**To:** Design
**From:** Engineering manager
**Subject:** Kick-off, heavy-lift FPV drone

Survey and delivery crews need a radio-controlled multirotor drone, flown through video goggles, that lifts cameras, sensors and parcels too heavy for our smaller aircraft. It belongs to the 15-inch class (381 mm rotors). We plan 500 a year.

**Targets**
- Payload: 8 kg, with room to strap in a box 100 mm wide, 90 mm high and 150 mm long.
- Mass without battery and payload: 3.5 kg at most.
- Hover, on 80% of the battery: 7 minutes with full payload, 20 minutes with none.
- Thrust: 1.8 times the fully laden weight, for ten seconds.
- If one motor stops, the aircraft must come down under control.
- With its rotors turning it stays inside a 1.0 m square.
- Standing on level ground, nothing that turns comes within 40 mm of the ground.
- The pilot's camera tilts by hand from level to at least 35° up.
- A damaged arm can be changed in the field without taking out any electronics.
- A switch on the radio, or loss of its signal, stops the motors.

**What it must work with**
- Battery, bought by the customer: eight-cell lithium, 29.6 V nominal, 33.6 V full, 22 Ah, 3.8 kg, strapped on. It must leave the payload's room free. Pulling its plug by hand takes up to 100 N.
- Camera: the 19 mm wide standard, with M2 threads in its sides.
- Analogue video at 5.8 GHz, with a screw-on SMA antenna; radio control at 915 MHz.

It flies in dry weather only. Processes and suppliers are open.

The designer's answer:

## What 8 kg of payload asks of the rotors

I expect 4.3 kg of aircraft, so take-off mass is 4.3 + 3.8 + 8 = 16.1 kg, or 158 N. A lone 381 mm rotor lifting 19.4 N needs about 0.55 N·m at 5,000 rpm (ideal power 162 W, figure of merit 0.56). Torque grows with thrust.

## Eight rotors inside one metre

| Choice | What it means | Verdict |
|---|---|---|
| Four single rotors | 39.5 N each: 1.1 N·m steady, 2.0 N·m at 1.8 times the weight. One stopped motor removes a corner's lift | Lost |
| Eight rotors in a flat ring | Ring radius at least 381 / (2 sin 22.5°) = 498 mm, so about 1.3 m across | Too big |
| Four coaxial pairs | 906 × 838 mm, 39.5 N a pair | Chosen |
| Pack inside the payload cage | Takes the payload's room | Lost |
| Pack on the top plate | Cage stays free | Chosen |
| Solid carbon-laminate arm, 22 × 8 mm | 176 mm² × 1.55 = 0.27 g/mm | No lighter than the next |
| Pocketed aluminium arm | About 85 mm² at mid-beam × 2.81 = 0.24 g/mm, and takes reamed holes for fitted bolts | Chosen |

The motors stand 348 mm from the centre, on arms 41° from the cross axis. Front and rear discs are 76 mm apart. The two rotors of a pair turn opposite ways, 116 mm apart.

## The lower rotor works in the upper one's wash

I assume that a pair lifts only 1.6 times one rotor. Each motor then needs 0.55 × 2 / 1.6 × 39.5 / 38.8 = 0.70 N·m in a laden hover.

| Each of the eight drives | Needs | Has |
|---|---|---|
| Steady torque | 0.70 N·m | 0.8 N·m (41 A × 0.020 N·m/A, less iron loss) |
| Ten-second torque | 1.26 N·m at 1.8 times the weight | 1.4 N·m at 72 A |
| Controller channel | 72 A | 80 A |
| Phase plug | 41 A, 72 A peak | 45 A, 80 A peak |

The motor is a bought 4215 outrunner of 480 rpm/V, driving directly, with its own two preloaded bearings. Its maker must confirm their thrust rating. Each channel is limited to 72 A and the motor outputs to 22 V. At peak the lower rotor turns at about 8,600 rpm and needs 8,600 / 480 + 72 × 0.049 = 21.4 V.

## Two motors on one arm end

Bolted back to back on one plate, each motor would cover the other's screws. So the upper motor is screwed to the arm from below, and the lower one to its own plate, which hangs 10 mm under the arm on four spacers and M3 bolts. The lower motor's leads dive through a lined slot in the arm.

## An arm that slides out

A pair peaks at 79 N on the cautious figures and about 102 N on kinder ones, so the structure is sized for 110 N at the motor axis. The arm's weakest section is where its long pocket begins, 235 mm inboard: 110 × 235 × 4.51 / 619 mm⁴ = 188 MPa, against about 500 for 7075-T6.

The root lies between deck and clamp plate, 8 mm apart, and loads each face with 110 × 239 / 8 = 3.3 kN. Friction under the two class 10.9 arm bolts holds about 2 × 4 kN × 0.2 = 1.6 kN, or 54 N at the tip, against 39.5 N in a laden hover. The stainless post bolt adds to this, but would yield at about 4 kN. Beyond that, two ground shanks bear in reamed holes in deck and arm, and the pressed nuts pass the load to the clamp plate.

The root is forked round a spacer on a board-stack screw, which clamps the spacer and not the arm. Unplug two phase plugs, take out three bolts from above, and the arm slides out. The top plate is narrow enough there to leave the bolt heads clear.

## A cage that is also the undercarriage

The lower motor's shaft ends 81 mm below the arm. Clamp plate, 120 mm posts, floor and screw heads put the arm 127 mm up, which leaves 46 mm. The cage gives 111 mm between its strap slots, 103 mm under the battery leads and a 172 mm long floor. As a beam between the posts, the floor has 78 N × 152 / 8 / 258 mm³ = 6 MPa from the payload at rest.

## Pieces, materials and processes at 500 a year

| Pieces | Material | Process | What it asks of the shape |
|---|---|---|---|
| Arms | 7075-T6, 8 mm | Milled, reamed, anodised | Pockets from one side, 3.2 mm corners |
| Deck, clamp plate | 6061-T6, 2 mm | Milled, anodised; deck reamed | Flat, edges broken |
| Top plate, cage floor, nose cheeks, motor plates | Phenolic laminate, 3 mm (motor plates 4) | Routed | Flat, reliefs beside tabs |
| Standoffs, cage posts, mount spacers | 6061-T6 | Turned, anodised | Plain round bar |
| Propellers, two hands | PA6-GF30 | Injection moulded, drilled, balanced | Draft, cored hub, 0.8 mm blade edges |
| Camera inserts, antenna mount, dipole holder, socket cradle, liners | PA12 | Nylon powder printing | Clearance on mating faces |
| Battery pad | EPDM, 1 mm | Laser cut | Flat |
| Power board, flight controller | FR4 | Etched, reflowed | 57 × 50 mm |

Only the propellers, 4,000 a year, carry moulds. Arms and plates are profiles that can change without new tools.

## Getting 135 A from tail to motors

The battery socket sits under the tail with its mouth aft. Two 6 AWG leads rise through a lined hole in the frame's centre to the power board, and 10 AWG pairs go on to two bought four-channel controllers, one ahead and one behind. Three 14 AWG leads per motor run along the arm under ties. The flight controller floats on silicone grommets above the power board.

The 12 V and 5 V leads have different plugs, so they cannot be swapped. The control dipole hangs 25 mm below the conducting deck. Camera, video transmitter, receiver and antennas are bought.

## Order of assembly

1. Fit each arm with both motors, plugs and ties.
2. Join clamp plate and deck over the root spacers.
3. Slide in and bolt each arm, then bolt on the cage.
4. Lower in the soldered loom of boards, plug the phases and fit the battery socket.
5. Fit the flight controller, camera with its cheeks, and antenna mount; close the top plate.
6. Set the drive limits and the laden height cap, check each motor's direction, and fit the propellers last.

## Check against the brief

| Target | Verdict |
|---|---|
| 500 a year | Met by the processes chosen; not costed |
| 381 mm rotors | Met |
| 8 kg in a 100 × 90 × 150 mm box | Room met: 111 × 103 × 172 mm. Lift to be tested |
| 3.5 kg | **Missed**: about 4.3 kg, of which the eight motors are 1.87 kg. Saving 0.8 kg on them alone would take 43% of their mass, and a laden hover leaves them only 0.1 N·m to spare. Question to you: may it weigh 4.3 kg, or shall the payload come down so that smaller motors serve? |
| 7 and 20 minutes | To be tested; estimates 17.6 Ah / 135 A = 7.8 and 17.6 Ah / 45 A = 23 minutes |
| 1.8 times the weight | To be tested; estimate 1.4 / 0.70 = 2.0 |
| One motor stopped | To be tested. Its partner needs about 0.56 N·m without payload, but 1.1 N·m laden, which it bears only briefly. So the flight controller must cap laden flights at a height from which it can land before that motor overheats, a setting that isn't in the model yet; this costs height with a payload. Measure how long the motor lasts, starting hot from a laden hover, and set the cap by it |
| 1.0 m square | Met: 906 × 838 mm, antenna inside |
| 40 mm above ground | Met: 46 mm, less under 1 mm of arm droop |
| Camera to 35° | Met: 0 to 40° |
| Arm change | Met: three bolts and two plugs, all boards stay in |
| Radio switch, lost signal | Provided in the flight controller; to be tested |
| Battery and 100 N on its plug | Met: 100 × 22 / 18 = 122 N on two M3 screws, and at most 2,200 N·mm / 233 mm³ = 9 MPa in the printed cradle, against about 45 for PA12 |
| Camera and radio standards | Met: 19 mm between the camera inserts, M2 side screws; 5.8 GHz analogue video with SMA, 915 MHz receiver |
| Dry weather | Met; motors and boards are open |

Weak spots that stay open:
- Motor cooling is an estimate. Run a pair for ten minutes at 0.8 N·m and measure the windings.
- Peak thrust may draw 440 A, which is 20C from a 22 Ah pack. Specify 25C.
- The drives have no fuse; pulling the plug isolates the pack, but only on the ground. Question to you: may it stay so, as is usual on such aircraft, or shall I add a pack fuse?
- An arm lifts about 4 mm in a laden hover and rings near 18 Hz, both estimates. Measure them on a built arm; if the flight controller can't be tuned to suit, the arm's rails must be thickened.
- The narrow phase-plug housing needs a confirmed supplier. Common ones are about 20 mm wide and would tie on in the same places; check that they bear 41 A, and 72 A at peak.

The model below has no saving of mass. I hold its release until the height cap is set and tested with a motor stopped, the other tests above are passed, and you have answered on the 4.3 kg and the fuse.

design.py (build123d, millimetres) builds the pieces and their assembly, and ends with product, the parts list, where each made piece names the folder of its shop programs. Its other words: bodies: what moves as one, the first standing still; joins: how the copies of a body hold; joints: a tree, each at 0 in the pose drawn; holds_by: the pair that keeps a setting, or hand, or load; stops: copies that meet at the end of a range; cables: drawn only; order: each copy with the way it comes from, and how far; show: about six seconds of the product at work; carries: the load of its use; yearly: how many are made in a year; spec: the ratings, loads, sizes and flows of such a product; drives: what moves each axis; tools: tool points with their payload; balances: it walks, flies, swims or balances. Part 1 of 2:

FILE: design.py
"""Heavy-lift coaxial FPV multirotor: eight 15-inch rotors on a plate frame that stands on its cargo cage.

The nose points to -y. Left and right are the aircraft's own, so its left is +x.
"""

import math

from build123d import *


UP = (Align.CENTER, Align.CENTER, Align.MIN)
DOWN = (Align.CENTER, Align.CENTER, Align.MAX)
SIDES = (1, -1)

# Fasteners
M3_HOLE, M4_HOLE, PRINT_PLAY = 3.2, 4.2, 0.4
CAP_HEADS = {2: (3.8, 2, 1.5), 3: (5.5, 3, 2.5), 4: (7, 4, 3)}  # ISO 4762: head diameter, height, key
BUTTON_HEADS = {3: (5.7, 1.65, 2), 4: (7.6, 2.2, 2.5)}  # ISO 7380
NUTS = {3: (5.5, 2.4, 4), 4: (7, 3.2, 5)}  # across flats, plain height, height with nylon ring
PRESS_NUTS = {3: (6.3, 1.5, 4.2), 4: (7.9, 2, 5.4)}  # self-clinching: body diameter, height, hole
PRESS_SHANK = 0.9
TAPPING_SCREW, TAPPING_PILOT = (2.9, 9.5, 5.5, 2.4), 2.3  # diameter, length, head diameter, head height; its pilot hole
LEAD_IN = 0.3
EDGE_BREAK = 0.3  # milled on both faces of arms, deck and clamp plate, round outlines, windows, slots and pockets

# Heights, from the floor up
PLATE_T, ARM_T, MOTOR_PLATE_T = 3, 8, 4
DECK_T = 2
POST_L, STANDOFF_L, SPACER_L = 120, 45, 10
Z_CAGE = BUTTON_HEADS[4][1]  # it stands on the heads of the cage screws
Z_POST = Z_CAGE + PLATE_T
Z_CLAMP = Z_POST + POST_L
Z_ARM = Z_CLAMP + DECK_T
Z_DECK = Z_ARM + ARM_T
Z_BAY = Z_DECK + DECK_T
Z_TOP = Z_BAY + STANDOFF_L
Z_MOTOR_PLATE = Z_ARM - SPACER_L - MOTOR_PLATE_T

# Arms: u runs out from the aircraft's centre, v across the arm
ARM_ANGLE, ARM_R, ARM_W = 41, 348, 22
CORNERS = {"front left": -ARM_ANGLE, "rear left": ARM_ANGLE, "rear right": 180 - ARM_ANGLE, "front right": ARM_ANGLE - 180}
ROOT_START, ROOT_CORNER, ROOT_OPENING = 22, 4, 14
ROOT_RAMP = (20, 0.5)  # length, rise: leads the root in between the plates, and frees it of the stack screw's clamp
FORK_W, FORK_MOUTH = 6.2, 1  # slides onto a root spacer, which guides and stops it
U_STACK, U_BOLTS, U_POST = 31, (51, 91), 101
FITTED_D, FITTED_PLAY, FITTED_THREAD = 4, 0.02, 6  # the arm bolts' ground shanks lie in reamed holes
FLARE_START = 285
PAD_EDGE = [(-31, 26.5), (-19, 26.5), (-12, 24), (12, 24), (19, 26.5), (35, 26.5), (35, 13), (30, 7)]  # about the motor's axis
PAD_R = 5
MOUNT_PITCH = (56, 40)
PAD_BORE = 12  # room for the shaft's end screw
# The arm is pocketed from below, to the weight of a carbon one
ARM_SKIN, POCKET_R = 1.5, 3.2
BEAM, RAILS, BAYS, RIB_W, RIB_ANGLE = (113, 280), (5.5, 2.5), 5, 1.5, 45  # the rails thin out toward the tip; slanted ribs take the twist
ROOT_POCKET, FLARE_POCKET = (71, 28, 13), (314, 10, 32)  # middle, length, width
SEAT_POCKET, SEAT_FLOOR = (54, 42, 12), 3.5  # under the upper motor; its screws' heads lie in it
LEAD_SLOT_U, LEAD_SLOT = 295, (22.5, 15, 4.5)  # the lower motor's leads dive through it
LINER_WALL, LINER_PLAY, LINER_LIP, LINER_ROUND = 1.1, 0.2, (1.5, 1), 0.5  # keeps leads off the cut edges
MOTOR_PLATE_EDGE, MOTOR_PLATE_R = [(8, 19.5), (26, 24.5), (32.5, 24.5), (32.5, 16), (23, 7)], 4  # a quarter; notched for the leads

# Top plate and deck: the +x half of each outline, nose first
TOP_EDGE = [(14, -196), (19, -218), (32.5, -218), (32.5, -150), (37, -143), (37, -80), (33, -72), (33, 75), (37, 83),
            (37, 149), (31, 156), (31, 220), (17, 220), (9, 194)]
TOP_R = 3.5
TOP_WINDOW_X, TOP_WINDOW_W = 16, 10
TOP_WINDOWS = [(-161, 15), (-119, 44), (1, 68), (65, 15), (117, 46), (161, 15)]  # middle, length
TOP_STRAP = (26.5, -115, 32)  # x, middle, length
STRAP_W = 3.5
STANDOFFS = [(side * x, y) for x, y in ((26.5, -212), (22, -82), (22, 85), (22.5, 212)) for side in SIDES]
DECK_EDGE = [(11, -187), (20, -222), (31, -222), (31, -60), (46, -30), (46, 30), (31, 60), (31, 72), (35, 80), (35, 110), (30, 118),
             (30, 142), (35, 150), (35, 196), (29, 204), (29, 219)]
DECK_R = 3.5
EAR_END, EAR_W, EAR_ROOT_W = 109, 24, 38  # deck and clamp plate reach out along each arm
DECK_STRAPS = [(29.5, 96, 22), (29.5, 173, 34)]  # x, middle, length
DECK_VENT = (20, 30)  # under each speed controller and the transmitter
DECK_WINDOWS = [(18.5, -119, 54, 10), (12, 191, 22, 18)]  # x, middle, length, width
CLAMP_EDGE = [(24, -42), (58, -42), (58, 42), (24, 42)]
CLAMP_STRAP = (49, 0, 40)

# Cage
CAGE_W, CAGE_L, CAGE_R = 176, 172, 6
CAGE_STRAPS = [(57.5, -46, 38), (57.5, 46, 38)]
CAGE_WINDOW = (65, 0, 26, 10)  # x, middle, length, width
BATTERY_PAD = (100, 156, 1)
PILLAR_D, PILLAR_THREAD, PILLAR_DRILL, PILLAR_EDGE = 7, 13, 16, 0.4
SPACER_D, SPACER_EDGE = 6, 0.2

# Nose
CHEEK_X, CHEEK_FRONT, CHEEK_BACK, CHEEK_WAIST = 26, -207, -164, 4
CHEEK_TABS, TAB_PLAY, TAB_RELIEF = (-198, -176), 0.1, 1.3
LOWER_TABS, UPPER_TABS = (10, 10), (10, 14)  # lengths: the long one keeps a cheek from going in upside down
CHEEK_H = STANDOFF_L + 0.1  # a little taller than the standoffs, so that the top plate clamps it
CAMERA_Y, CAMERA_Z = -183, Z_BAY + STANDOFF_L / 2
CAMERA_W, CAMERA_DEPTH, LENS_D, LENS_L = 19, 14, 14, 10  # micro camera standard, 19 mm with M2 side screws
CAMERA_TILT, CAMERA_MOST = 15, 40
PEG_D, PEG_AT, PEG_L = 3.8, 6, 2.5  # clocks the insert on the cheek
INSERT_D, INSERT_BORE, LUG_W, LUG_BACK, LUG_L = 18, 2.4, 9, 11.5, 4
CAMERA_WASHER = (2.2, 5, 1)  # bore, outside, thickness: keeps the screw's tip off the floor of the camera's thread
INSERT_L = CHEEK_X - PLATE_T / 2 - CAMERA_W / 2  # fills the gap: one screw clamps cheek, insert and camera together
HOLDER_SCREW_X, DIPOLE_Y = 26, -157
DIPOLE_LEG, DIPOLE_SWEEP = 78, 35  # each leg is a quarter wave at 915 MHz, swept back from the rotors
DIPOLE_D, DIPOLE_HUB, DIPOLE_DROP = 3, (10, 6, 4), 25  # it hangs clear of the conducting deck
HOLDER, HOLDER_LEG, HOLDER_BAR, HOLDER_TIE_X = (62, 10, 4), 14, (19, 5, 5), 14
COAX_WAY, COAX_BORE = 6.4, 3.6

# Tail
SMA_D, SMA_PITCH, SMA_HOLE, SMA_AF = 6.35, 0.706, 6.5, 8  # SMA, 1/4-36 UNS
SMA_WALL, SMA_NUT_T, SMA_STUD, SMA_BACK = 3, 1.6, 10, 8
SMA_Y, SMA_Z, SMA_RISE = 225, Z_TOP - 4, 20
SMA_BLOCK, SMA_BEVEL = (20, 18, 17), 4
SLEEVE_D, TAIL_WALL, TAIL_WINDOW = 14, 3, (16, 18)
TAIL_SCREW_X, TAIL_BOSS = 13, (7, 11)  # two screws draw the mount down on the deck
STEM_D, STEM_START, STEM_BEND, STEM_TURN, STEM_END = 5, 36, 60, 37, 103
AERIAL_PLUG_Z, AERIAL_PLUG_D, AERIAL_PLUG_L, AERIAL_BOOT_D = 2.5, 7.8, 24, 7.5
AERIAL_CAP_D, AERIAL_CAP_L, AERIAL_NECK, AERIAL_SEAM = 18, 19, 7, 5

# Motor 4215, bought whole and balanced
MOTOR_H, BELL_D = 40, 50
MOTOR_PCD = 30  # four M4 on a 30 mm circle
BASE_D, BASE_T, SCALLOP_R, BASE_RECESS = 42, 6.5, 10, (15, 3)
STATOR_D, STATOR_BORE, STATOR_H, STATOR_Z, SLOTS = 42, 18, 15, 13, 12
YOKE_D, TOOTH_W, SHOE_T, SLOT_MOUTH = 23, 3.6, 1.2, 2
COIL_OVER, LEAD_OUT_Z = 4, 3.5
STOP_D, TUBE_TOP, SHAFT_PLAY = 20, 31, 0.03
RING_BORE, RING_Z, RING_TOP, RING_EDGE = 46.6, 10.5, 30.5, 0.2
POLES, MAGNET_ARC, MAGNET_L, AIR_GAP = 14, 18, 16, 0.3
SPIGOT_Z, SPIGOT_BORE = 28.5, 44.4
CAP_UNDER, CAP_RIM, CAP_SHOULDER, CAP_CROWN, SEAT_D = 34.5, 35, 36.5, 39, 18
SERRATIONS, SERRATION_W, SERRATION_L = 24, 0.7, 4.5  # the seat's teeth bed into the hub and carry its torque
SPOKES, SPOKE_W, VENT_IN, VENT_OUT, VENT_R = 6, 3.5, 10.5, 21, 2.2
SHAFT_D, COLLAR_D, SHAFT_END = 6, 8.5, 0.6
STUD_FROM, SHAFT_TOP, SHAFT_TIP, SHAFT_CENTRE = 51, 67, 0.6, 1.7

# Propeller 15 x 7.5 x 3, about the hub's middle plane; it seats on the standard 6 mm shaft under an M6 nut
BLADES, HUB_D, HUB_H, HUB_BORE, HUB_DRAFT = 3, 26, 14, 6.1, 0.5
HUB_CORES, CORE_D, CORE_PCD, CORE_DEPTH = 6, 5.2, 18, 12  # cored from below; a rib runs from the bore into each blade
BLADE_EDGE, BLADE_CAMBER, BLADE_ROOT_R = 0.8, 0.035, 1.5
# The root swells into the hub and lies in the line of the blade's pull
BLADE = [  # radius, leading edge, trailing edge, pitch angle, height on the blade's axis, thickness
    (6, 8, -8.5, 14, 0.1, 5.8), (15, 10.5, -10.5, 19, 0.3, 5), (25, 14, -13, 24, 0.3, 4.5), (44, 19, -16, 27, 0.5, 4), (63, 21, -17, 25.5, 0.7, 3.5),
    (82, 21, -16, 21.5, 0.4, 3.1), (101, 20, -14.5, 18, 0, 2.7), (120, 18, -12.5, 15, -0.4, 2.4), (139, 16, -10.5, 12.5, -0.7, 2.1),
    (158, 13.5, -9, 11, -1, 1.8), (177, 11, -7.8, 10, -1.2, 1.6), (196, 8.5, -6.6, 9, -1.4, 1.4)]
PROP_D, TIP_SWEEP = 381, [(178.5, 13), (188.5, 4), (190, -9)]  # the tip is rounded off from the leading edge
FLANGE_NUT = (10, 6, 9, 14.2, 1.1)  # DIN 6926 M6: across flats, plain height, height with nylon ring, flange, its edge
ROTORS = [  # corner, level, 1 turns anticlockwise seen from above, where a blade points
    ("front left", "upper", -1, 100), ("rear left", "upper", 1, 46), ("rear right", "upper", -1, 41), ("front right", "upper", 1, 64),
    ("front left", "lower", 1, 90), ("rear left", "lower", -1, 40), ("rear right", "lower", 1, 33), ("front right", "lower", -1, 99)]

# Boards in the bay
BOARD_W, BOARD_L, BOARD_R = 57, 50, 4
POWER_T, CONTROLLER_T = 2, 1.6
SHORT_SPACER, LONG_SPACER, STACK_SCREW_L = 5, 15, 50
GROMMET_D, GROMMET_NECK, GROMMET_LIP = 6.5, 4.3, 1.5
Z_POWER = Z_BAY + NUTS[3][1] + SHORT_SPACER
Z_CONTROLLER = Z_POWER + POWER_T + NUTS[3][2] + LONG_SPACER + GROMMET_LIP
Z_MODULE = Z_BAY + SHORT_SPACER
POLE_X, FEED_Y, BATTERY_HOLE, FEED_HOLE = 6.5, 17, 5.8, 4  # plus lies on each board's own +x
PORT_X, PORT_Z = 15, 1.5  # signal sockets at the boards' front and rear edges
PORT_PITCH, CORE_WIRE_D = 1, 0.9  # JST SH, 28 AWG
MODULE_PITCH, MODULE_T = 30.5, 2  # standard 30.5 mm stack pattern
ESC_Y, ESC_W, ESC_L = 52, 44, 50
PHASE_PAD_X, PHASE_PAD_PITCH, PAD_T, SUPPLY_PAD_Y, ESC_PORT_Y, ESC_PORT_H = 19.5, 4, 0.5, 21, 15, 4.3
CAN_D, CAN_L, CAN_Y = 16, 25, 103
VTX_Y, VTX_W, SINK_H = 158, 37, 11
RX_Y, RX = -132, (12, 18, 4)

# Battery socket: under the tail with its mouth aft and a finger's room above it; the pack's lead reaches it from the top plate or the cage
SOCKET_Y, SOCKET_DROP, SOCKET_SCREW_X = 136, 22, 22
SOCKET_BODY, SOCKET_WAIST, SOCKET_FLANGE, SOCKET_COVER_L = (34, 18, 18), (30, 14, 12), (54, 18, 3), 12
CUP_D, CUP_H, CONTACT_WALL = 10, 9, 1  # the contacts end in solder cups, and stand in insulating sleeves
CRADLE_W, CRADLE_WALL, CRADLE_RIM, CRADLE_FOOT, CRADLE_SCREW = 56, 5, 4, (24, 5), 18  # the foot's length and thickness; its screws lie ahead of the flange
BATTERY_WIRE_D, BATTERY_BEND = 7.5, 23  # 6 AWG silicone

# Phase plugs and leads
PLUG_W, PLUG_H, PLUG_L, COLLAR_L, NOSE_L, COVER_L = 15, 7.5, 13, 3, 8, 9
PIN_D, COVER_PLAY = 3.5, 0.2  # gold-plated bullets; the leads' play in the cover
PIN_SLEEVE_D, PIN_WEB = 4.4, 0.4  # the standard 3.5 mm bullet's sleeve, outside; the nylon between two phases
PIN_PITCH = PIN_SLEEVE_D + PIN_WEB
PLUG_U = {"front": 129, "rear": 131}
PLUG_ASIDE = (ARM_W - PLUG_W) / 2  # a front arm's stack is flush with its rear edge, so that the tie bears on both plugs
PLUG_STAGGER = 5
SHROUD_WALL, SHROUD_PLAY = 0.85, 0.25  # the pins alone locate the socket: its nose is free in the shroud
HOOK_L, HOOK_W, HOOK_T, HOOK_AT, HOOK_BARB, HOOK_TIP = 4, 4, 0.5, 2.4, 0.4, 0.8  # the cover clips into the plug with two hooks
HOOK_ROOM = 0.6  # a hook's tip bends into it while the barb goes in
WIRE_D, WIRE_PITCH, WIRE_LIFT, LEAD_CLIMB = 3.5, 3.7, 1.95, 30  # 14 AWG silicone
TIE_W, TIE_T, TIE_HEAD, LEAD_TIE_U = 3.6, 1.2, (4.6, 6.2, 5), 270
TIE_SLOT = (CAN_D / 2 + 1.4, 8)  # x, length


def polar(r, angle):
    return r * math.cos(math.radians(angle)), r * math.sin(math.radians(angle))


def on_arms(u):
    """The point at u on each arm's axis."""
    return [polar(u, angle) for angle in CORNERS.values()]


def both_sides(half):
    """A closed outline from its +x half."""
    return half + [(-x, y) for x, y in reversed(half)]


def both_edges(half):
    """A closed outline from its +y half."""
    return [(x, -y) for x, y in half] + half[::-1]


def module_holes(y):
    return [(a * MODULE_PITCH / 2, y + b * MODULE_PITCH / 2) for a in SIDES for b in SIDES]


MODULE_HOLES = [*module_holes(-ESC_Y), *module_holes(ESC_Y), *module_holes(VTX_Y)]
MOTOR_HOLES = [polar(MOTOR_PCD / 2, 45 + 90 * k) for k in range(4)]
MOUNT_HOLES = [(a * MOUNT_PITCH[0] / 2, b * MOUNT_PITCH[1] / 2) for a in SIDES for b in SIDES]
ARM_BOLTS = [spot for u in U_BOLTS for spot in on_arms(u)]
SOCKET_SCREWS = [(side * SOCKET_SCREW_X, SOCKET_Y - CRADLE_SCREW) for side in SIDES]
FLANGE_HOLES = [(side * SOCKET_SCREW_X, 0) for side in SIDES]
HOLDER_SCREWS = [(side * HOLDER_SCREW_X, DIPOLE_Y) for side in SIDES]
TAIL_X, TAIL_Y = STANDOFFS[-2]
TAIL_SCREWS = [(side * TAIL_SCREW_X, TAIL_Y) for side in SIDES]
DIPOLE_LEGS = [Rot(0, 0, DIPOLE_SWEEP), Rot(0, 0, 180 - DIPOLE_SWEEP)]


# ---------------------------------------------------------------- plates

def holes(spots, d):
    with BuildSketch(mode=Mode.PRIVATE) as cut:
        with Locations(*spots):
            Circle(d / 2)
    return cut.sketch


def slots(x, y, length, width=STRAP_W):
    """A pair of slots along the body, one on each side."""
    with BuildSketch(mode=Mode.PRIVATE) as cut:
        with Locations((x, y), (-x, y)):
            SlotOverall(length, width, rotation=90)
    return cut.sketch


def windows(x, y, length, width):
    """A pair of windows along the body, one on each side."""
    with BuildSketch(mode=Mode.PRIVATE) as cut:
        with Locations((x, y), (-x, y)):
            RectangleRounded(width, length, TOP_R)
    return cut.sketch


def tab_slots(lengths):
    """Snug on the cheeks' tabs, with cutter reliefs at both ends."""
    with BuildSketch(mode=Mode.PRIVATE) as cut:
        for y, length in zip(CHEEK_TABS, lengths):
            with Locations((CHEEK_X, y), (-CHEEK_X, y)):
                Rectangle(PLATE_T + TAB_PLAY, length + TAB_PLAY)
                with GridLocations(0, length + TAB_PLAY - 2 * TAB_RELIEF, 1, 2):
                    SlotCenterToCenter(PLATE_T + TAB_PLAY, 2 * TAB_RELIEF)
    return cut.sketch


def cross_outline(edge):
    """A body outline with an ear along each arm."""
    with BuildSketch(mode=Mode.PRIVATE) as cross:
        Polygon(*both_sides(edge), align=None)
        with Locations(*[Rot(0, 0, angle) for angle in CORNERS.values()]):
            Polygon(*both_edges([(U_STACK, EAR_ROOT_W / 2), (U_BOLTS[1], EAR_W / 2), (EAR_END, EAR_W / 2)]), align=None)
        fillet(cross.vertices(), DECK_R)
    return cross.sketch


def make_top_plate():
    with BuildPart() as plate:
        with BuildSketch() as outline:
            Polygon(*both_sides(TOP_EDGE), align=None)
            fillet(outline.vertices(), TOP_R)
            add([windows(TOP_WINDOW_X, y, length, TOP_WINDOW_W) for y, length in TOP_WINDOWS], mode=Mode.SUBTRACT)
            add([slots(*TOP_STRAP), tab_slots(UPPER_TABS), holes(STANDOFFS, M4_HOLE)], mode=Mode.SUBTRACT)
        extrude(amount=PLATE_T)
    return plate.part


def make_deck():
    with BuildPart() as deck:
        with BuildSketch():
            add(cross_outline(DECK_EDGE))
            Circle(ROOT_OPENING, mode=Mode.SUBTRACT)
            with Locations((0, -ESC_Y), (0, ESC_Y), (0, VTX_Y)):
                RectangleRounded(*DECK_VENT, DECK_R, mode=Mode.SUBTRACT)
            add([*[slots(*strap) for strap in DECK_STRAPS], *[windows(*window) for window in DECK_WINDOWS], tab_slots(LOWER_TABS)], mode=Mode.SUBTRACT)
            add([slots(TIE_SLOT[0], side * CAN_Y, TIE_SLOT[1]) for side in SIDES], mode=Mode.SUBTRACT)
            add([holes([*STANDOFFS, *on_arms(U_POST), *HOLDER_SCREWS], M4_HOLE), holes(on_arms(U_STACK) + TAIL_SCREWS, M3_HOLE)], mode=Mode.SUBTRACT)
            add([holes(MODULE_HOLES + SOCKET_SCREWS, PRESS_NUTS[3][2]), holes([(0, DIPOLE_Y)], COAX_WAY)], mode=Mode.SUBTRACT)
        extrude(amount=DECK_T)
        with Locations(*[(x, y, DECK_T) for x, y in ARM_BOLTS]):
            CounterSinkHole(FITTED_D / 2, FITTED_D / 2 + LEAD_IN, counter_sink_angle=90)
    return deck.part


def make_clamp_plate():
    with BuildPart() as plate:
        with BuildSketch():
            add(cross_outline(CLAMP_EDGE))
            Circle(ROOT_OPENING, mode=Mode.SUBTRACT)
            add([slots(*CLAMP_STRAP), holes(ARM_BOLTS, PRESS_NUTS[4][2]), holes(on_arms(U_POST), M4_HOLE)], mode=Mode.SUBTRACT)
            add(holes(on_arms(U_STACK), M3_HOLE), mode=Mode.SUBTRACT)
        extrude(amount=DECK_T)
    return plate.part


def motor_pad_holes():
    return [holes([(0, 0)], PAD_BORE), holes(MOTOR_HOLES, M4_HOLE), holes(MOUNT_HOLES, M3_HOLE)]


def arm_outline():
    """One shape for all four corners. Its root is forked: with its three bolts out, an arm slides off the root spacer and the boards stay in place."""
    fork = [(U_STACK, FORK_W / 2), (ROOT_START + 2 * FORK_MOUTH, FORK_W / 2), (ROOT_START, FORK_W / 2 + FORK_MOUTH)]
    root = [(ROOT_START, ARM_W / 2 - ROOT_CORNER), (ROOT_START + 3 * ROOT_CORNER, ARM_W / 2)]
    with BuildSketch(mode=Mode.PRIVATE) as outline:
        Polygon(*both_edges([*fork, *root, (FLARE_START, ARM_W / 2), *[(ARM_R + u, v) for u, v in PAD_EDGE]]), align=None)
        fillet(outline.vertices().filter_by_position(Axis.X, U_STACK + 1, 2 * ARM_R), PAD_R)
        add(holes([(U_STACK, 0)], FORK_W), mode=Mode.SUBTRACT)
    return outline.sketch


def arm_pockets():
    with BuildSketch(mode=Mode.PRIVATE) as pockets:
        Polygon(*both_edges([(u, ARM_W / 2 - rail) for u, rail in zip(BEAM, RAILS)]), align=None)
        for k in range(1, BAYS):
            with Locations((BEAM[0] + k * (BEAM[1] - BEAM[0]) / BAYS, 0)):
                Rectangle(RIB_W, 2 * ARM_W, rotation=RIB_ANGLE * (-1) ** k, mode=Mode.SUBTRACT)
        for u, length, width in (ROOT_POCKET, FLARE_POCKET):
            with Locations((u, 0)):
                Rectangle(length, width)
        fillet(pockets.vertices(), POCKET_R)
    return pockets.sketch


def arm_blank():
    with BuildSketch(mode=Mode.PRIVATE) as blank:
        add(arm_outline())
        add(holes([(U_POST, 0)], M4_HOLE), mode=Mode.SUBTRACT)
        with Locations((LEAD_SLOT_U, 0)):
            RectangleRounded(*LEAD_SLOT, mode=Mode.SUBTRACT)
        with Locations((ARM_R, 0)):
            add(motor_pad_holes(), mode=Mode.SUBTRACT)
    return blank.sketch


def make_arm():
    with BuildPart() as arm:
        extrude(arm_blank(), ARM_T, dir=(0, 0, 1))
        extrude(arm_pockets(), ARM_T - ARM_SKIN, dir=(0, 0, 1), mode=Mode.SUBTRACT)
        with BuildSketch(), Locations((ARM_R, 0)):
            RectangleRounded(*SEAT_POCKET)
        extrude(amount=ARM_T - SEAT_FLOOR, mode=Mode.SUBTRACT)
        with BuildSketch(Plane.XZ):
            Polygon((ROOT_START, 0), (ROOT_START + ROOT_RAMP[0], 0), (ROOT_START, ROOT_RAMP[1]), align=None)
        extrude(amount=ARM_W, both=True, mode=Mode.SUBTRACT)
        with Locations(*[(u, 0, ARM_T) for u in U_BOLTS]):
            CounterSinkHole(FITTED_D / 2, FITTED_D / 2 + LEAD_IN, counter_sink_angle=90)
    return arm.part


def make_motor_plate():
    with BuildPart() as plate:
        with BuildSketch() as outline:
            Polygon(*both_sides(both_edges(MOTOR_PLATE_EDGE)), align=None)
            fillet(outline.vertices(), MOTOR_PLATE_R)
            add(motor_pad_holes(), mode=Mode.SUBTRACT)
        extrude(amount=MOTOR_PLATE_T)
    return plate.part


def make_cage_floor():
    with BuildPart() as floor:
        with BuildSketch():
            RectangleRounded(CAGE_W, CAGE_L, CAGE_R)
            add([*[slots(*strap) for strap in CAGE_STRAPS], slots(*CAGE_WINDOW), holes(on_arms(U_POST), M4_HOLE)], mode=Mode.SUBTRACT)
        extrude(amount=PLATE_T)
    return floor.part


def make_nose_cheek():
    """Drawn flat about the camera's axis: x runs aft, y up."""
    front, back, half = CHEEK_FRONT - CAMERA_Y, CHEEK_BACK - CAMERA_Y, CHEEK_H / 2
    edge = [(front + CHEEK_WAIST, half / 2), (front, half - CHEEK_WAIST), (front, half), (back, half), (back, half - CHEEK_WAIST), (back - CHEEK_WAIST, half / 2)]
    with BuildPart() as cheek:
        with BuildSketch() as outline:
            Polygon(*both_edges(edge), align=None)
            fillet(outline.vertices().filter_by_position(Axis.Y, 1 - half, half - 1), PAD_R)
            for side, lengths, depth in ((-1, LOWER_TABS, DECK_T), (1, UPPER_TABS, PLATE_T)):
                for y, length in zip(CHEEK_TABS, lengths):
                    with Locations((y - CAMERA_Y, side * half)):
                        Rectangle(length, 2 * (depth - TAB_PLAY))
                        with GridLocations(length + 2 * TAB_RELIEF, 0, 2, 1):
                            Circle(TAB_RELIEF, mode=Mode.SUBTRACT)  # cutter relief, so that the shoulders seat
            add([holes([(0, 0)], CAMERA_WASHER[0]), holes([polar(PEG_AT, -CAMERA_MOST / 2)], PEG_D + PRINT_PLAY)], mode=Mode.SUBTRACT)
        extrude(amount=PLATE_T)
    return cheek.part


def make_battery_pad():
    with BuildPart() as pad:
        with BuildSketch():
            RectangleRounded(*BATTERY_PAD[:2], CAGE_R)
        extrude(amount=BATTERY_PAD[2])
    return pad.part


# ---------------------------------------------------------------- turned pieces

def pillar(length):
    """Round bar, tapped M4 at both ends."""
    with BuildPart() as bar:
        Cylinder(PILLAR_D / 2, length, align=UP)
        chamfer(bar.edges().filter_by(GeomType.CIRCLE), PILLAR_EDGE)
        with Locations(Pos(0, 0, 0), Pos(0, 0, length) * Rot(180, 0, 0)):
            Cylinder(2, PILLAR_THREAD, align=UP, mode=Mode.SUBTRACT)
            Cylinder(1.65, PILLAR_DRILL, align=UP, mode=Mode.SUBTRACT)
    return bar.part


def make_standoff():
    return pillar(STANDOFF_L)


def make_cage_post():
    return pillar(POST_L)


def sleeve(length):
    with BuildPart() as tube:
        Cylinder(SPACER_D / 2, length, align=UP)
        chamfer(tube.edges().filter_by(GeomType.CIRCLE), SPACER_EDGE)
        Hole(M3_HOLE / 2)
    return tube.part


def make_mount_spacer():
    return sleeve(SPACER_L)


# ---------------------------------------------------------------- propellers

def camber_point(station, s):
    """The point of a blade's mean line at s, from 0 at the leading to 1 at the trailing edge."""
    radius, lead, trail, angle, height, _ = station
    y = lead + s * (trail - lead)
    return Vector(radius, y, height + y * math.tan(math.radians(angle)) + 4 * BLADE_CAMBER * (lead - trail) * s * (1 - s))


def aerofoil(station):
    """A cambered section, thickest a third back, with a narrow land on both edges for the mould's parting."""
    spots = [k * (k + 1) / 72 for k in range(9)]
    swell = [BLADE_EDGE / 2 + (station[5] - BLADE_EDGE) * 1.3 * math.sqrt(s) * (1 - s) for s in spots]
    back, face = ([camber_point(station, s) + Vector(0, 0, side * t) for s, t in zip(spots, swell)] for side in SIDES)
    curves = [Edge.make_spline(points, parameters=list(range(9))) for points in (back, face)]
    return Face(Wire([curves[0], Edge.make_line(back[-1], face[-1]), curves[1], Edge.make_line(face[0], back[0])]))


def make_propeller_ccw():
    with BuildPart(mode=Mode.PRIVATE) as blade:
        loft([aerofoil(station) for station in BLADE])
        with BuildSketch():
            with BuildLine():
                ThreePointArc(*TIP_SWEEP)
                Polyline(TIP_SWEEP[0], (PROP_D, HUB_D), (PROP_D, -HUB_D), TIP_SWEEP[-1])
            make_face()
        extrude(amount=HUB_H, both=True, mode=Mode.SUBTRACT)
    with BuildPart() as propeller:
        with BuildSketch(Plane.XY.offset(-HUB_H / 2).rotated((0, 0, 180 / BLADES))):
            Circle(HUB_D / 2)
        extrude(amount=HUB_H, taper=HUB_DRAFT)
        fillet(propeller.edges().group_by(Axis.Z)[-1], 0.8)
        with PolarLocations(0, BLADES):
            add(blade.part)
        fillet([edge for edge in propeller.edges(Select.NEW) if edge.length > HUB_H], BLADE_ROOT_R)
        Cylinder(HUB_BORE / 2, HUB_H, mode=Mode.SUBTRACT)
        with Locations((0, 0, -HUB_H / 2)), PolarLocations(CORE_PCD / 2, HUB_CORES, 180 / HUB_CORES):
            Cone(CORE_D / 2, CORE_D / 2 - 0.2, CORE_DEPTH, align=UP, mode=Mode.SUBTRACT)
    return propeller.part


def make_propeller_cw():
    with BuildPart() as propeller:
        mirror(make_propeller_ccw(), Plane.XZ)
    return propeller.part


# ---------------------------------------------------------------- printed pieces

def make_camera_insert():
    """z runs from the camera's side out to the cheek. The camera's back rocks on the roof-shaped lug, which ends its tilt both ways."""
    slope = math.radians(CAMERA_MOST / 2)
    ridge = CAMERA_DEPTH / 2 / math.cos(slope)
    with BuildPart() as insert:
        Cylinder(INSERT_D / 2, INSERT_L, align=UP)
        with BuildSketch(Plane.XY.offset(-LUG_L)):
            Polygon((0, ridge), *both_sides([(LUG_W / 2, ridge + LUG_W / 2 * math.tan(slope)), (LUG_W / 2, LUG_BACK)]), align=None)
        extrude(amount=LUG_L + INSERT_L)
        with Locations((0, PEG_AT, INSERT_L)):
            Cylinder(PEG_D / 2, PEG_L, align=UP)
        chamfer(insert.edges().group_by(Axis.Z)[-1], 0.5)
        Hole(INSERT_BORE / 2)
    return insert.part


SMA_SEAT = Pos(0, SMA_Y, SMA_Z) * Rot(SMA_RISE - 90, 0, 0)  # z points out along the antenna's plug


def make_antenna_mount():
    """Two sleeves for the tail standoffs, a wall between them and the socket's block, which rises through the top plate's notch."""
    seat = Pos(0, -TAIL_Y, -Z_BAY) * SMA_SEAT
    with BuildPart() as mount:
        with BuildSketch() as plan:
            Rectangle(2 * TAIL_X, TAIL_WALL)
            with GridLocations(2 * TAIL_X, 0, 2, 1):
                Circle(SLEEVE_D / 2)
            fillet(plan.vertices().filter_by_position(Axis.X, -TAIL_X, TAIL_X), 2)
            with GridLocations(2 * TAIL_X, 0, 2, 1):
                Circle((PILLAR_D + PRINT_PLAY) / 2, mode=Mode.SUBTRACT)
        extrude(amount=STANDOFF_L - PRINT_PLAY)
        with BuildSketch(Plane.XZ):
            with Locations((0, STANDOFF_L / 3)):
                RectangleRounded(*TAIL_WINDOW, TOP_R)  # lets the transmitter's air out
        extrude(amount=TAIL_WALL, both=True, mode=Mode.SUBTRACT)
        with GridLocations(2 * TAIL_SCREW_X, 0, 2, 1):
            Cylinder(TAIL_BOSS[0] / 2, TAIL_BOSS[1], align=UP)
            Cylinder(TAPPING_PILOT / 2, TAIL_BOSS[1] - 1.5, align=UP, mode=Mode.SUBTRACT)
        with BuildSketch(Plane(seat)) as block:
            Rectangle(*SMA_BLOCK[:2])
            chamfer(block.vertices().group_by(Axis.Y)[0], SMA_BEVEL)
            fillet(block.vertices(), 2)
        extrude(amount=-SMA_BLOCK[2])
        with Locations(seat):
            Cylinder(SMA_HOLE / 2, SMA_WALL, align=DOWN, mode=Mode.SUBTRACT)
        with BuildSketch(Plane(seat).offset(-SMA_WALL)):
            RegularPolygon((SMA_AF + PRINT_PLAY) / 2, 6, major_radius=False)  # keys the socket while the antenna is screwed on
        extrude(amount=-SMA_BLOCK[2], mode=Mode.SUBTRACT)
    return mount.part


def make_dipole_holder():
    """A hollow leg under the deck, with two grooved bars that the dipole is tied to; z = 0 is the face on the deck."""
    axis = DIPOLE_DROP + DIPOLE_HUB[2] / 2
    with BuildPart() as holder:
        with BuildSketch():
            SlotOverall(*HOLDER[:2])
            add(holes([(side * HOLDER_SCREW_X, 0) for side in SIDES], 4 + PRINT_PLAY), mode=Mode.SUBTRACT)
        extrude(amount=-HOLDER[2])
        with BuildSketch():
            RectangleRounded(HOLDER_LEG, HOLDER[1] - 1, 1.5)
        extrude(amount=-axis)
        Cylinder((COAX_WAY - PRINT_PLAY) / 2, DECK_T, align=UP)  # lines the deck's hole
        with Locations((0, 0, -axis)):
            with Locations(*DIPOLE_LEGS):
                Box(*HOLDER_BAR, align=(Align.MIN, Align.CENTER, Align.MIN))
                Cylinder((DIPOLE_D + PRINT_PLAY / 2) / 2, DIPOLE_LEG, rotation=(0, 90, 0), align=UP, mode=Mode.SUBTRACT)
            Box(DIPOLE_HUB[0] + PRINT_PLAY, DIPOLE_HUB[1] + PRINT_PLAY, DIPOLE_HUB[2], mode=Mode.SUBTRACT)
        Hole(COAX_BORE / 2)
    return holder.part


def make_socket_cradle():
    """An angle under the deck, to whose wall the battery socket's flange is bolted; z runs aft along the socket, y down from the deck."""
    width, height = SOCKET_WAIST[0] + PRINT_PLAY, SOCKET_WAIST[1] + PRINT_PLAY
    with BuildPart() as cradle:
        with Locations((0, -SOCKET_DROP)):
            Box(CRADLE_W, SOCKET_DROP + height / 2 + CRADLE_RIM, CRADLE_WALL, align=(Align.CENTER, Align.MIN, Align.MAX))
            Box(CRADLE_W, CRADLE_FOOT[1], CRADLE_FOOT[0], align=(Align.CENTER, Align.MIN, Align.MAX))
        fillet(cradle.edges().filter_by(Axis.X).group_by(Axis.Z)[1].sort_by(Axis.Y)[0], CRADLE_WALL)
        fillet(cradle.edges().filter_by(Axis.Z).group_by(Axis.Y)[-1], CRADLE_RIM)
        with BuildSketch():
            RectangleRounded(width, height, 3)
            add(holes(FLANGE_HOLES, 3 + PRINT_PLAY))
        extrude(amount=-CRADLE_WALL, mode=Mode.SUBTRACT)
        with Locations(Plane.XZ), Locations(*[(x, -CRADLE_SCREW) for x, _ in FLANGE_HOLES]):
            Hole((3 + PRINT_PLAY) / 2)
    return cradle.part


def liner(opening, depth):
    """Lines an opening in the frame; its lip lies on z = 0, and both mouths are rounded."""
    with BuildPart() as part:
        with BuildSketch():
            offset(opening, -LINER_PLAY)
        extrude(amount=-depth)
        with BuildSketch():
            offset(opening, LINER_LIP[0])
        extrude(amount=LINER_LIP[1])
        with BuildSketch():
            offset(opening, -LINER_PLAY - LINER_WALL)
        extrude(amount=depth, both=True, mode=Mode.SUBTRACT)
        ends = part.faces().sort_by(Axis.Z)
        fillet([edge for face in (ends[0], ends[-1]) for edge in face.inner_wires()[0].edges()], LINER_ROUND)
    return part.part


def make_lead_liner():
    with BuildSketch(mode=Mode.PRIVATE) as opening:
        RectangleRounded(*LEAD_SLOT)
    return liner(opening.sketch, ARM_T)


def make_centre_liner():
    return liner(holes([(0, 0)], 2 * ROOT_OPENING), Z_BAY - Z_CLAMP)


# ---------------------------------------------------------------- circuit boards

def make_power_board():
    with BuildPart() as board:
        with BuildSketch():
            RectangleRounded(BOARD_W, BOARD_L, BOARD_R)
            add([holes(on_arms(U_STACK), M3_HOLE), holes([(side * POLE_X, 0) for side in SIDES], BATTERY_HOLE)], mode=Mode.SUBTRACT)
            add(holes([(a * POLE_X, b * FEED_Y) for a in SIDES for b in SIDES], FEED_HOLE), mode=Mode.SUBTRACT)
        extrude(amount=POWER_T)
    return board.part


def make_flight_controller():
    with BuildPart() as board:
        with BuildSketch():
            RectangleRounded(BOARD_W, BOARD_L, BOARD_R)
            add(holes(on_arms(U_STACK), GROMMET_NECK), mode=Mode.SUBTRACT)
        extrude(amount=CONTROLLER_T)
    return board.part


# ---------------------------------------------------------------- bought: motor

def half_section(points):
    """The closed (radius, z) outline of a turned piece."""
    with BuildSketch(Plane.XZ, mode=Mode.PRIVATE) as section:
        Polygon(*points, align=None)
    return section.sketch


def make_motor_base():
    bore, tube, recess = SHAFT_D / 2 + SHAFT_PLAY, STATOR_BORE / 2, BASE_RECESS[0] / 2
    with BuildPart() as base:
        revolve(half_section([
            (recess, 0), (BASE_D / 2 - LEAD_IN, 0), (BASE_D / 2, LEAD_IN), (BASE_D / 2, BASE_T - LEAD_IN), (BASE_D / 2 - LEAD_IN, BASE_T),
            (STOP_D / 2, BASE_T), (STOP_D / 2, STATOR_Z), (tube, STATOR_Z), (tube, TUBE_TOP), (bore, TUBE_TOP),
            (bore, BASE_RECESS[1]), (recess, BASE_RECESS[1])]), Axis.Z)
        with PolarLocations(BASE_D / 2, 4):
            Cylinder(SCALLOP_R, BASE_T, align=UP, mode=Mode.SUBTRACT)  # air and leads pass between the four feet
        with Locations(*MOTOR_HOLES):
            Cylinder(2, BASE_T, align=UP, mode=Mode.SUBTRACT)  # M4
    return base.part


def make_stator_core():
    with BuildPart() as core:
        with BuildSketch(Plane.XY.offset(STATOR_Z)):
            Circle(STATOR_D / 2)
            Circle(STATOR_D / 2 - SHOE_T, mode=Mode.SUBTRACT)
            with PolarLocations(STATOR_D / 2, SLOTS, 180 / SLOTS):
                Rectangle(3 * SHOE_T, SLOT_MOUTH, mode=Mode.SUBTRACT)
            with PolarLocations(STATOR_D / 4, SLOTS):
                Rectangle(STATOR_D / 2 - SHOE_T, TOOTH_W)
            Circle(YOKE_D / 2)
            Circle(STATOR_BORE / 2, mode=Mode.SUBTRACT)
        extrude(amount=STATOR_H)
    return core.part


def make_stator_winding():
    """Twelve coils, their connecting ring, and the sleeved lead-out toward -x."""
    inner, outer, foot = YOKE_D / 2 + 0.2, STATOR_D / 2 - SHOE_T - 0.8, STATOR_Z - COIL_OVER
    with BuildPart(mode=Mode.PRIVATE) as coil:
        for r in (inner, outer):
            with BuildSketch(Plane.YZ.offset(r)), Locations((0, STATOR_Z + STATOR_H / 2)):
                RectangleRounded(r / 2, STATOR_H + 2 * COIL_OVER, r / 5)
        loft()
        with Locations((0, 0, STATOR_Z)):
            Box(STATOR_D, TOOTH_W, STATOR_H, align=UP, mode=Mode.SUBTRACT)
    with BuildPart() as winding:
        with BuildSketch(Plane.XY.offset(foot - 1)):
            Circle(inner + 4)
            Circle(inner + 1, mode=Mode.SUBTRACT)
        extrude(amount=2)
        with PolarLocations(0, SLOTS):
            add(coil.part)
        with BuildSketch(Plane.XY.offset(1.5)), Locations((3.5 - BASE_D / 2, 0)):
            RectangleRounded(7, 3 * WIRE_PITCH + 1, 1)
        extrude(amount=foot - 2.3)
    return winding.part


def bell_vents():
    with BuildSketch(mode=Mode.PRIVATE) as vents:
        Circle(VENT_OUT)
        Circle(VENT_IN, mode=Mode.SUBTRACT)
        with PolarLocations(VENT_OUT, SPOKES):
            Rectangle(2 * VENT_OUT, SPOKE_W, mode=Mode.SUBTRACT)
        fillet(vents.vertices(), VENT_R)
    return vents.sketch


def make_bell_cap():
    with BuildPart() as cap:
        revolve(half_section([
            (SHAFT_D / 2, CAP_UNDER), (SPIGOT_BORE / 2, CAP_UNDER), (SPIGOT_BORE / 2, SPIGOT_Z), (RING_BORE / 2, SPIGOT_Z),
            (RING_BORE / 2, RING_TOP), (BELL_D / 2, RING_TOP), (BELL_D / 2, CAP_RIM), (BELL_D / 2 - (CAP_SHOULDER - CAP_RIM), CAP_SHOULDER),
            (SEAT_D / 2, CAP_CROWN), (SEAT_D / 2, MOTOR_H), (SHAFT_D / 2, MOTOR_H)]), Axis.Z)
        extrude(bell_vents(), MOTOR_H, dir=(0, 0, 1), mode=Mode.SUBTRACT)
        with Locations((0, 0, MOTOR_H)), PolarLocations(SEAT_D / 2, SERRATIONS):
            Box(2 * SERRATION_L, SERRATION_W, SERRATION_W, rotation=(45, 0, 0), mode=Mode.SUBTRACT)
    return cap.part


def make_flux_ring():
    """The steel ring with its magnets."""
    with BuildPart() as ring:
        with BuildSketch(Plane.XY.offset(RING_Z)):
            Circle(BELL_D / 2)
            Circle(RING_BORE / 2, mode=Mode.SUBTRACT)
        extrude(amount=RING_TOP - RING_Z)
        chamfer(ring.edges().filter_by(GeomType.CIRCLE), RING_EDGE)
        with BuildSketch(Plane.XY.offset(SPIGOT_Z - MAGNET_L)):
            Circle((RING_BORE + BELL_D) / 4)
            Circle(STATOR_D / 2 + AIR_GAP, mode=Mode.SUBTRACT)
            with PolarLocations(RING_BORE / 2, POLES, 180 / POLES):
                Rectangle(BELL_D - STATOR_D, RING_BORE / 2 * math.radians(360 / POLES - MAGNET_ARC), mode=Mode.SUBTRACT)
        extrude(amount=MAGNET_L)
    return ring.part


def make_motor_shaft():
    """With its collar above the bearings, and the head of its end screw below them."""
    r, collar, below, above = SHAFT_D / 2, COLLAR_D / 2, BASE_RECESS[1] - SHAFT_PLAY, TUBE_TOP + SHAFT_PLAY
    with BuildPart() as shaft:
        revolve(half_section([
            (0, SHAFT_END), (collar, SHAFT_END), (collar, below), (r, below), (r, above), (collar, above), (collar, CAP_UNDER), (r, CAP_UNDER),
            (r, SHAFT_TOP - SHAFT_TIP), (r - SHAFT_TIP, SHAFT_TOP), (0, SHAFT_TOP)]), Axis.Z)
        with Locations((0, 0, SHAFT_TOP)):
            Cone(0, SHAFT_CENTRE * math.tan(math.radians(30)), SHAFT_CENTRE, align=DOWN, mode=Mode.SUBTRACT)
    return shaft.part


# ---------------------------------------------------------------- bought: fasteners

def screw(d, length, button=False):
    head_d, head_h, key = (BUTTON_HEADS if button else CAP_HEADS)[d]
    with BuildPart() as part:
        with BuildSketch(Plane.XZ):
            with BuildLine():
                rim, crown = ((head_d / 2, 0.15 * head_h), (0.7 * key, head_h)) if button else ((head_d / 2, 0.9 * head_h), (0.45 * head_d, head_h))
                Polyline(crown, (0, head_h), (0, -length), (0.38 * d, -length), (d / 2, 0.12 * d - length), (d / 2, 0), (head_d / 2, 0), rim)
                RadiusArc(crown, rim, 0.6 * head_d) if button else Line(crown, rim)
            make_face()
        revolve(axis=Axis.Z)
        with BuildSketch(Plane.XY.offset(head_h)):
            RegularPolygon(key / 2, 6, major_radius=False)
        extrude(amount=-0.55 * head_h, mode=Mode.SUBTRACT)
    return part.part


def make_arm_bolt():
    """Its ground shank reaches through deck and arm."""
    with BuildPart() as bolt:
        add(screw(FITTED_D, DECK_T + ARM_T + FITTED_THREAD, True))
        with BuildSketch():
            Circle(FITTED_D)
            Circle((FITTED_D - FITTED_PLAY) / 2, mode=Mode.SUBTRACT)
        extrude(amount=-DECK_T - ARM_T, mode=Mode.SUBTRACT)
    return bolt.part


def make_tail_screw():
    d, length, head_d, head_h = TAPPING_SCREW
    with BuildPart() as part:
        revolve(half_section([(0, -length), (0.1 * d, -length), (d / 2, 0.8 * d - length), (d / 2, 0), (head_d / 2, 0), (head_d / 2, 0.58 * head_h),
                              (0.33 * head_d, head_h), (0, head_h)]), Axis.Z)
        with Locations((0, 0, head_h)), PolarLocations(0, 2, 0, 180):
            Box(d, 0.7, head_h / 2, align=DOWN, mode=Mode.SUBTRACT)  # cross recess
    return part.part


def ring(bore, outside, height):
    with BuildPart() as part:
        Cylinder(outside / 2, height, align=UP)
        Hole(bore / 2)
    return part.part


def nut(d, locking=False):
    flats, height, with_ring = NUTS[d]
    with BuildPart() as part:
        with BuildSketch():
            RegularPolygon(flats / 2, 6, major_radius=False)
        extrude(amount=height)
        if locking:
            Cylinder(0.47 * flats, with_ring, align=UP)
            fillet(part.edges().group_by(Axis.Z)[-1], 0.5)
        Hole(d / 2)
    return part.part


def press_nut(d):
    body, height, shank = PRESS_NUTS[d]
    with BuildPart() as part:
        Cylinder(body / 2, height, align=UP)
        Cylinder(shank / 2, PRESS_SHANK, align=DOWN)
        Hole(d / 2)
    return part.part

def make_propeller_nut():
    flats, height, with_ring, flange, edge = FLANGE_NUT
    with BuildPart() as part:
        with BuildSketch():
            RegularPolygon(flats / 2, 6, major_radius=False)
        extrude(amount=height)
        Cylinder(0.47 * flats, with_ring, align=UP)
        fillet(part.edges().group_by(Axis.Z)[-1], 1)
        Cylinder(flange / 2, edge, align=UP)
        with Locations((0, 0, edge)):
            Cone(flange / 2, flats / 2 - 0.2, 1, align=UP)
        Hole(SHAFT_D / 2)
    return part.part


def make_grommet():
    with BuildPart() as grommet:
        Cylinder(GROMMET_NECK / 2, CONTROLLER_T, align=UP)
        with Locations((0, 0, -GROMMET_LIP), (0, 0, CONTROLLER_T)):
            Cylinder(GROMMET_D / 2, GROMMET_LIP, align=UP)
        Hole(1.5 + 0.05)
    return grommet.part


def cable_tie(bundle, head_at):
    """A tie drawn tight round a sketch of what it holds: x across, y up, z along the bundle."""
    with BuildPart() as tie:
        with BuildSketch():
            offset(bundle, TIE_T)
            add(bundle, mode=Mode.SUBTRACT)
        extrude(amount=TIE_W / 2, both=True)
        with Locations(head_at):
            Box(TIE_HEAD[0], TIE_HEAD[2], TIE_HEAD[1], align=(Align.MIN, Align.CENTER, Align.CENTER))
    return tie.part


def arm_tie(width, height, aside=0):
    """Round the arm and a bundle of that size on top of it; the head lies against the flank of the wider of the two."""
    with BuildSketch(mode=Mode.PRIVATE) as bundle:
        flank = [(ARM_W / 2, 0)] if width < ARM_W else [(width / 2, 0)]
        Polygon(*[(x + aside * (y > 0), y) for x, y in both_sides([(ARM_W / 2, -ARM_T), *flank, (width / 2, height)])], align=None)
    return cable_tie(bundle.sketch, (max(ARM_W, width) / 2 + TIE_T / 2, -ARM_T / 2 if width < ARM_W else height / 2))


def make_front_plug_tie():
    return arm_tie(PLUG_W, 2 * PLUG_H, PLUG_ASIDE)


def make_rear_plug_tie():
    return arm_tie(2 * PLUG_W, PLUG_H)


def make_lead_tie():
    return arm_tie(3 * WIRE_PITCH + 1, 2 * WIRE_PITCH + 0.4)


def make_capacitor_tie():
    with BuildSketch(mode=Mode.PRIVATE) as bundle:
        Circle(CAN_D / 2)
        Rectangle(CAN_D, CAN_D / 2 + DECK_T, align=(Align.CENTER, Align.MAX))
    return cable_tie(bundle.sketch, (CAN_D / 2 + TIE_T / 2, -2))


def make_dipole_tie():
    with BuildSketch(mode=Mode.PRIVATE) as bundle:
        Polygon(*both_sides([(DIPOLE_D / 4, -DIPOLE_D / 2), (HOLDER_BAR[1] / 2, 0), (HOLDER_BAR[1] / 2, HOLDER_BAR[2])]), align=None)
    return cable_tie(bundle.sketch, (HOLDER_BAR[1] / 2 + TIE_T / 2, HOLDER_BAR[2] / 2))


# ---------------------------------------------------------------- bought: electrics

def plug_section(inset):
    """The plug's keyed section, on Plane.YZ, standing on z = 0. The three sleeves take its whole width, so the shroud lies above and below the nose."""
    with BuildSketch(Plane.YZ, mode=Mode.PRIVATE) as section:
        with Locations((0, PLUG_H / 2)):
            Rectangle(PLUG_W, PLUG_H - 2 * inset)
        chamfer(section.vertices().group_by(Axis.X)[-1], 1.5)
    return section.sketch


def make_phase_socket():
    """The body's half: x runs out along the arm from its back."""
    with BuildPart() as socket:
        extrude(plug_section(0), COLLAR_L, dir=(1, 0, 0))
        extrude(plug_section(SHROUD_WALL + SHROUD_PLAY), COLLAR_L + NOSE_L, dir=(1, 0, 0))
        with Locations(Plane.YZ.offset(COLLAR_L)), Locations(*[(k * PIN_PITCH, PLUG_H / 2) for k in (-1, 0, 1)]):
            Cylinder(PIN_D / 2, NOSE_L, align=UP, mode=Mode.SUBTRACT)
    return socket.part


def make_phase_plug():
    """The arm's half: three pins between the shroud's two cheeks; x runs out from its mouth."""
    with BuildPart() as plug:
        extrude(plug_section(0), PLUG_L, dir=(1, 0, 0))
        extrude(plug_section(SHROUD_WALL), NOSE_L, dir=(1, 0, 0), mode=Mode.SUBTRACT)
        with Locations(Plane.YZ.offset(1)), Locations(*[(k * PIN_PITCH, PLUG_H / 2) for k in (-1, 0, 1)]):
            Cylinder(PIN_D / 2, NOSE_L, align=UP)
        with BuildSketch(Plane.XZ), Locations((PLUG_L - HOOK_L, PLUG_H / 2)):
            with GridLocations(0, 2 * HOOK_AT + HOOK_T - HOOK_ROOM, 1, 2):
                Rectangle(HOOK_L, HOOK_T + HOOK_ROOM, align=(Align.MIN, Align.CENTER))
            with GridLocations(0, 2 * HOOK_AT + HOOK_T + 2 * HOOK_BARB, 1, 2):
                Rectangle(HOOK_TIP, HOOK_T, align=(Align.MIN, Align.CENTER))
        extrude(amount=HOOK_W / 2, both=True, mode=Mode.SUBTRACT)
    return plug.part


def make_plug_cover():
    with BuildPart() as cover:
        Box(COVER_L, PLUG_W, PLUG_H, align=(Align.MIN, Align.CENTER, Align.MIN))
        with Locations(Plane.YZ), Locations(*[(k * PIN_PITCH, PLUG_H / 2) for k in (-1, 0, 1)]):
            Cylinder((WIRE_D + COVER_PLAY) / 2, COVER_L, align=UP, mode=Mode.SUBTRACT)
        back, catch = HOOK_AT + HOOK_T, HOOK_TIP - HOOK_L
        hook = [(0, HOOK_AT), (-HOOK_L, HOOK_AT), (-HOOK_L, back), (catch, back + HOOK_BARB), (catch, back), (0, back)]
        with BuildSketch(Plane.XZ), Locations((0, PLUG_H / 2)):
            Polygon(*hook, align=None)
            Polygon(*[(x, -z) for x, z in reversed(hook)], align=None)
        extrude(amount=HOOK_W / 2, both=True)
    return cover.part


def make_battery_socket():
    """z = 0 is the back of its flange; the waist and the solder cups lie below."""
    poles = [(side * POLE_X, 0) for side in SIDES]
    with BuildPart() as socket:
        with BuildSketch():
            RectangleRounded(*SOCKET_BODY[:2], 4)
        extrude(amount=SOCKET_BODY[2])
        with BuildSketch():
            RectangleRounded(*SOCKET_FLANGE[:2], 4)
            add(holes(FLANGE_HOLES, M3_HOLE), mode=Mode.SUBTRACT)
        extrude(amount=SOCKET_FLANGE[2])
        with BuildSketch():
            RectangleRounded(*SOCKET_WAIST[:2], 3)
        extrude(amount=-SOCKET_WAIST[2])
        with BuildSketch(Plane.XY.offset(SOCKET_BODY[2])):
            RectangleRounded(SOCKET_BODY[0] - 3, SOCKET_BODY[1] - 3, 2.5)
            add(holes(poles, CUP_D + 2 * CONTACT_WALL), mode=Mode.SUBTRACT)
        extrude(amount=5 - SOCKET_BODY[2], mode=Mode.SUBTRACT)
        extrude(holes(poles, CUP_D), SOCKET_WAIST[2] + CUP_H, dir=(0, 0, -1))
    return socket.part


def make_socket_cover():
    """Insulates the cups."""
    with BuildPart() as cover:
        with BuildSketch(Plane.XY.offset(-SOCKET_WAIST[2])):
            RectangleRounded(*SOCKET_BODY[:2], 4)
            add(holes([(side * POLE_X, 0) for side in SIDES], CUP_D), mode=Mode.SUBTRACT)
        extrude(amount=-SOCKET_COVER_L)
    return cover.part


def make_speed_controller():
    """Four channels on one board; its supply end points to +y."""
    with BuildPart() as esc:
        with BuildSketch():
            RectangleRounded(ESC_W, ESC_L, 3)
            add(holes(module_holes(0), M3_HOLE), mode=Mode.SUBTRACT)
        extrude(amount=MODULE_T)
        with Locations((0, 0, MODULE_T), (0, 0, -1)), GridLocations(26, 5.6, 2, 4):
            Box(6, 5, 1, align=UP)  # transistors, twelve a side
        with Locations((0, 0, MODULE_T), (0, 0, -1)), GridLocations(13, 12, 2, 2):
            Box(5, 6, 1, align=UP)
        with Locations((0, 0, MODULE_T)):
            with GridLocations(3.4, 2.4, 2, 8):
                Box(3, 1.7, 1.6, align=UP)  # ceramic capacitors
            with GridLocations(2 * PHASE_PAD_X, PHASE_PAD_PITCH, 2, 6):
                Box(4.5, 3.2, PAD_T, align=UP)
            with Locations(*[(side * POLE_X, SUPPLY_PAD_Y) for side in SIDES]):
                Box(8, 7, PAD_T, align=UP)
            with Locations((0, -ESC_PORT_Y)):
                Box(9, 3, ESC_PORT_H, align=UP)  # signal socket
    return esc.part


def make_capacitor():
    with BuildPart() as can:
        Cylinder(CAN_D / 2, CAN_L)
        fillet(can.edges().filter_by(GeomType.CIRCLE), 1)
        with Locations((0, 0, 3 - CAN_L / 2)):
            Torus(CAN_D / 2 + 0.4, 1, mode=Mode.SUBTRACT)  # the crimp at the leads' end
    return can.part


def make_video_transmitter():
    with BuildPart() as vtx:
        with BuildSketch():
            RectangleRounded(VTX_W, VTX_W, 3)
            add(holes(module_holes(0), M3_HOLE), mode=Mode.SUBTRACT)
        extrude(amount=MODULE_T)
        with Locations((0, 0, MODULE_T)):
            Box(23, 26, 4, align=UP)  # shield and heat sink
            with GridLocations(3.1, 0, 8, 1):
                Box(1.2, 26, SINK_H, align=UP)
            with Locations((0, 2.5 - VTX_W / 2)):
                Box(16, 4.5, 2 * PORT_Z, align=UP)  # supply and video sockets
            with Locations((0, VTX_W / 2 - 2.5)):
                Box(4, 4.5, 2 * PORT_Z, align=UP)  # MMCX socket
    return vtx.part


def make_receiver():
    with BuildPart() as receiver:
        Box(*RX, align=UP)
        fillet(receiver.edges().filter_by(Axis.Y), 1)
    return receiver.part


def make_dipole():
    with BuildPart() as dipole:
        Box(*DIPOLE_HUB, align=DOWN)
        with Locations((0, 0, -DIPOLE_HUB[2] / 2)), Locations(*DIPOLE_LEGS):
            Cylinder(DIPOLE_D / 2, DIPOLE_LEG, rotation=(0, 90, 0), align=UP)
    return dipole.part


def make_camera():
    """It looks along -y, and tilts about x."""
    with BuildPart() as camera:
        Box(CAMERA_W, CAMERA_DEPTH, CAMERA_W)
        chamfer(camera.edges().filter_by(Axis.Y), 1.5)
        with Locations(Plane.XZ.offset(CAMERA_DEPTH / 2)):
            Cylinder(6, LENS_L / 2, align=UP)  # M12 lens thread
            with Locations((0, 0, LENS_L / 2)):
                Cylinder(LENS_D / 2, LENS_L / 2, align=UP)
            with Locations((0, 0, LENS_L)):
                Cone(4, LENS_D / 2 - 1, 1, align=DOWN, mode=Mode.SUBTRACT)
        with Locations(*[Pos(side * CAMERA_W / 2, 0, 0) * Rot(0, side * 90, 0) for side in SIDES]):
            Cylinder(1, 4, align=DOWN, mode=Mode.SUBTRACT)
    return camera.part


def hexagon(z):
    with BuildSketch(Plane.XY.offset(z), mode=Mode.PRIVATE) as flats:
        RegularPolygon(SMA_AF / 2, 6, major_radius=False)
    return flats.sketch


def make_antenna_socket():
    """z = 0 is the outer face of the wall that it stands in."""
    with BuildPart() as socket:
        extrude(hexagon(-SMA_WALL), -2)
        with Locations((0, 0, -SMA_WALL)):
            Cylinder(SMA_D / 2, SMA_STUD, align=UP)
            Cylinder(2, SMA_BACK, align=DOWN)
    return socket.part


def make_antenna_nut():
    with BuildPart() as part:
        extrude(hexagon(0), SMA_NUT_T)
        Hole(SMA_D / 2)
    return part.part


def make_antenna_plug():
    with BuildPart() as plug:
        extrude(hexagon(AERIAL_PLUG_Z), 9)
        with Locations((0, 0, AERIAL_PLUG_Z)):
            Cylinder(AERIAL_PLUG_D / 2, AERIAL_PLUG_L, align=UP)  # crimp sleeve
            Cylinder(SMA_D / 2, SMA_STUD - SMA_WALL - AERIAL_PLUG_Z, align=UP, mode=Mode.SUBTRACT)
    return plug.part


def make_antenna():
    """Semi-rigid stem, bent upward, and the radiator's cap."""
    foot = AERIAL_PLUG_Z + AERIAL_PLUG_L
    with BuildPart() as antenna:
        with BuildLine(Plane.YZ) as stem:
            first = Line((0, foot), (0, foot + STEM_START))
            bend = JernArc(first @ 1, first % 1, STEM_BEND, STEM_TURN)
            Line(bend @ 1, bend @ 1 + (bend % 1) * STEM_END)
        with BuildSketch(Plane.XY.offset(foot)):
            Circle(STEM_D / 2)
        sweep(path=stem.line)
        with Locations((0, 0, foot)):
            Cone(AERIAL_BOOT_D / 2, STEM_D / 2 + 0.2, STEM_START - 2, align=UP)  # strain relief
        with Locations(Plane(stem.line @ 1, z_dir=stem.line % 1)):
            Cone(STEM_D / 2 + 0.5, AERIAL_CAP_D / 2 - 2.8, AERIAL_NECK, align=DOWN)
            Cylinder(AERIAL_CAP_D / 2, AERIAL_CAP_L, align=UP)
        fillet(antenna.edges().filter_by(GeomType.CIRCLE).filter_by(lambda e: abs(e.radius - AERIAL_CAP_D / 2) < 0.01), 2.5)
        with Locations(Plane(stem.line @ 1, z_dir=stem.line % 1).offset(AERIAL_SEAM)):
            Torus(AERIAL_CAP_D / 2, 0.4, mode=Mode.SUBTRACT)  # where the cap's lid meets its cup
    return antenna.part


# ---------------------------------------------------------------- places

FLIP = Rot(180, 0, 0)
ARMS = {corner: Rot(0, 0, angle) for corner, angle in CORNERS.items()}
TIPS = [arm * Pos(ARM_R, 0, 0) for arm in ARMS.values()]
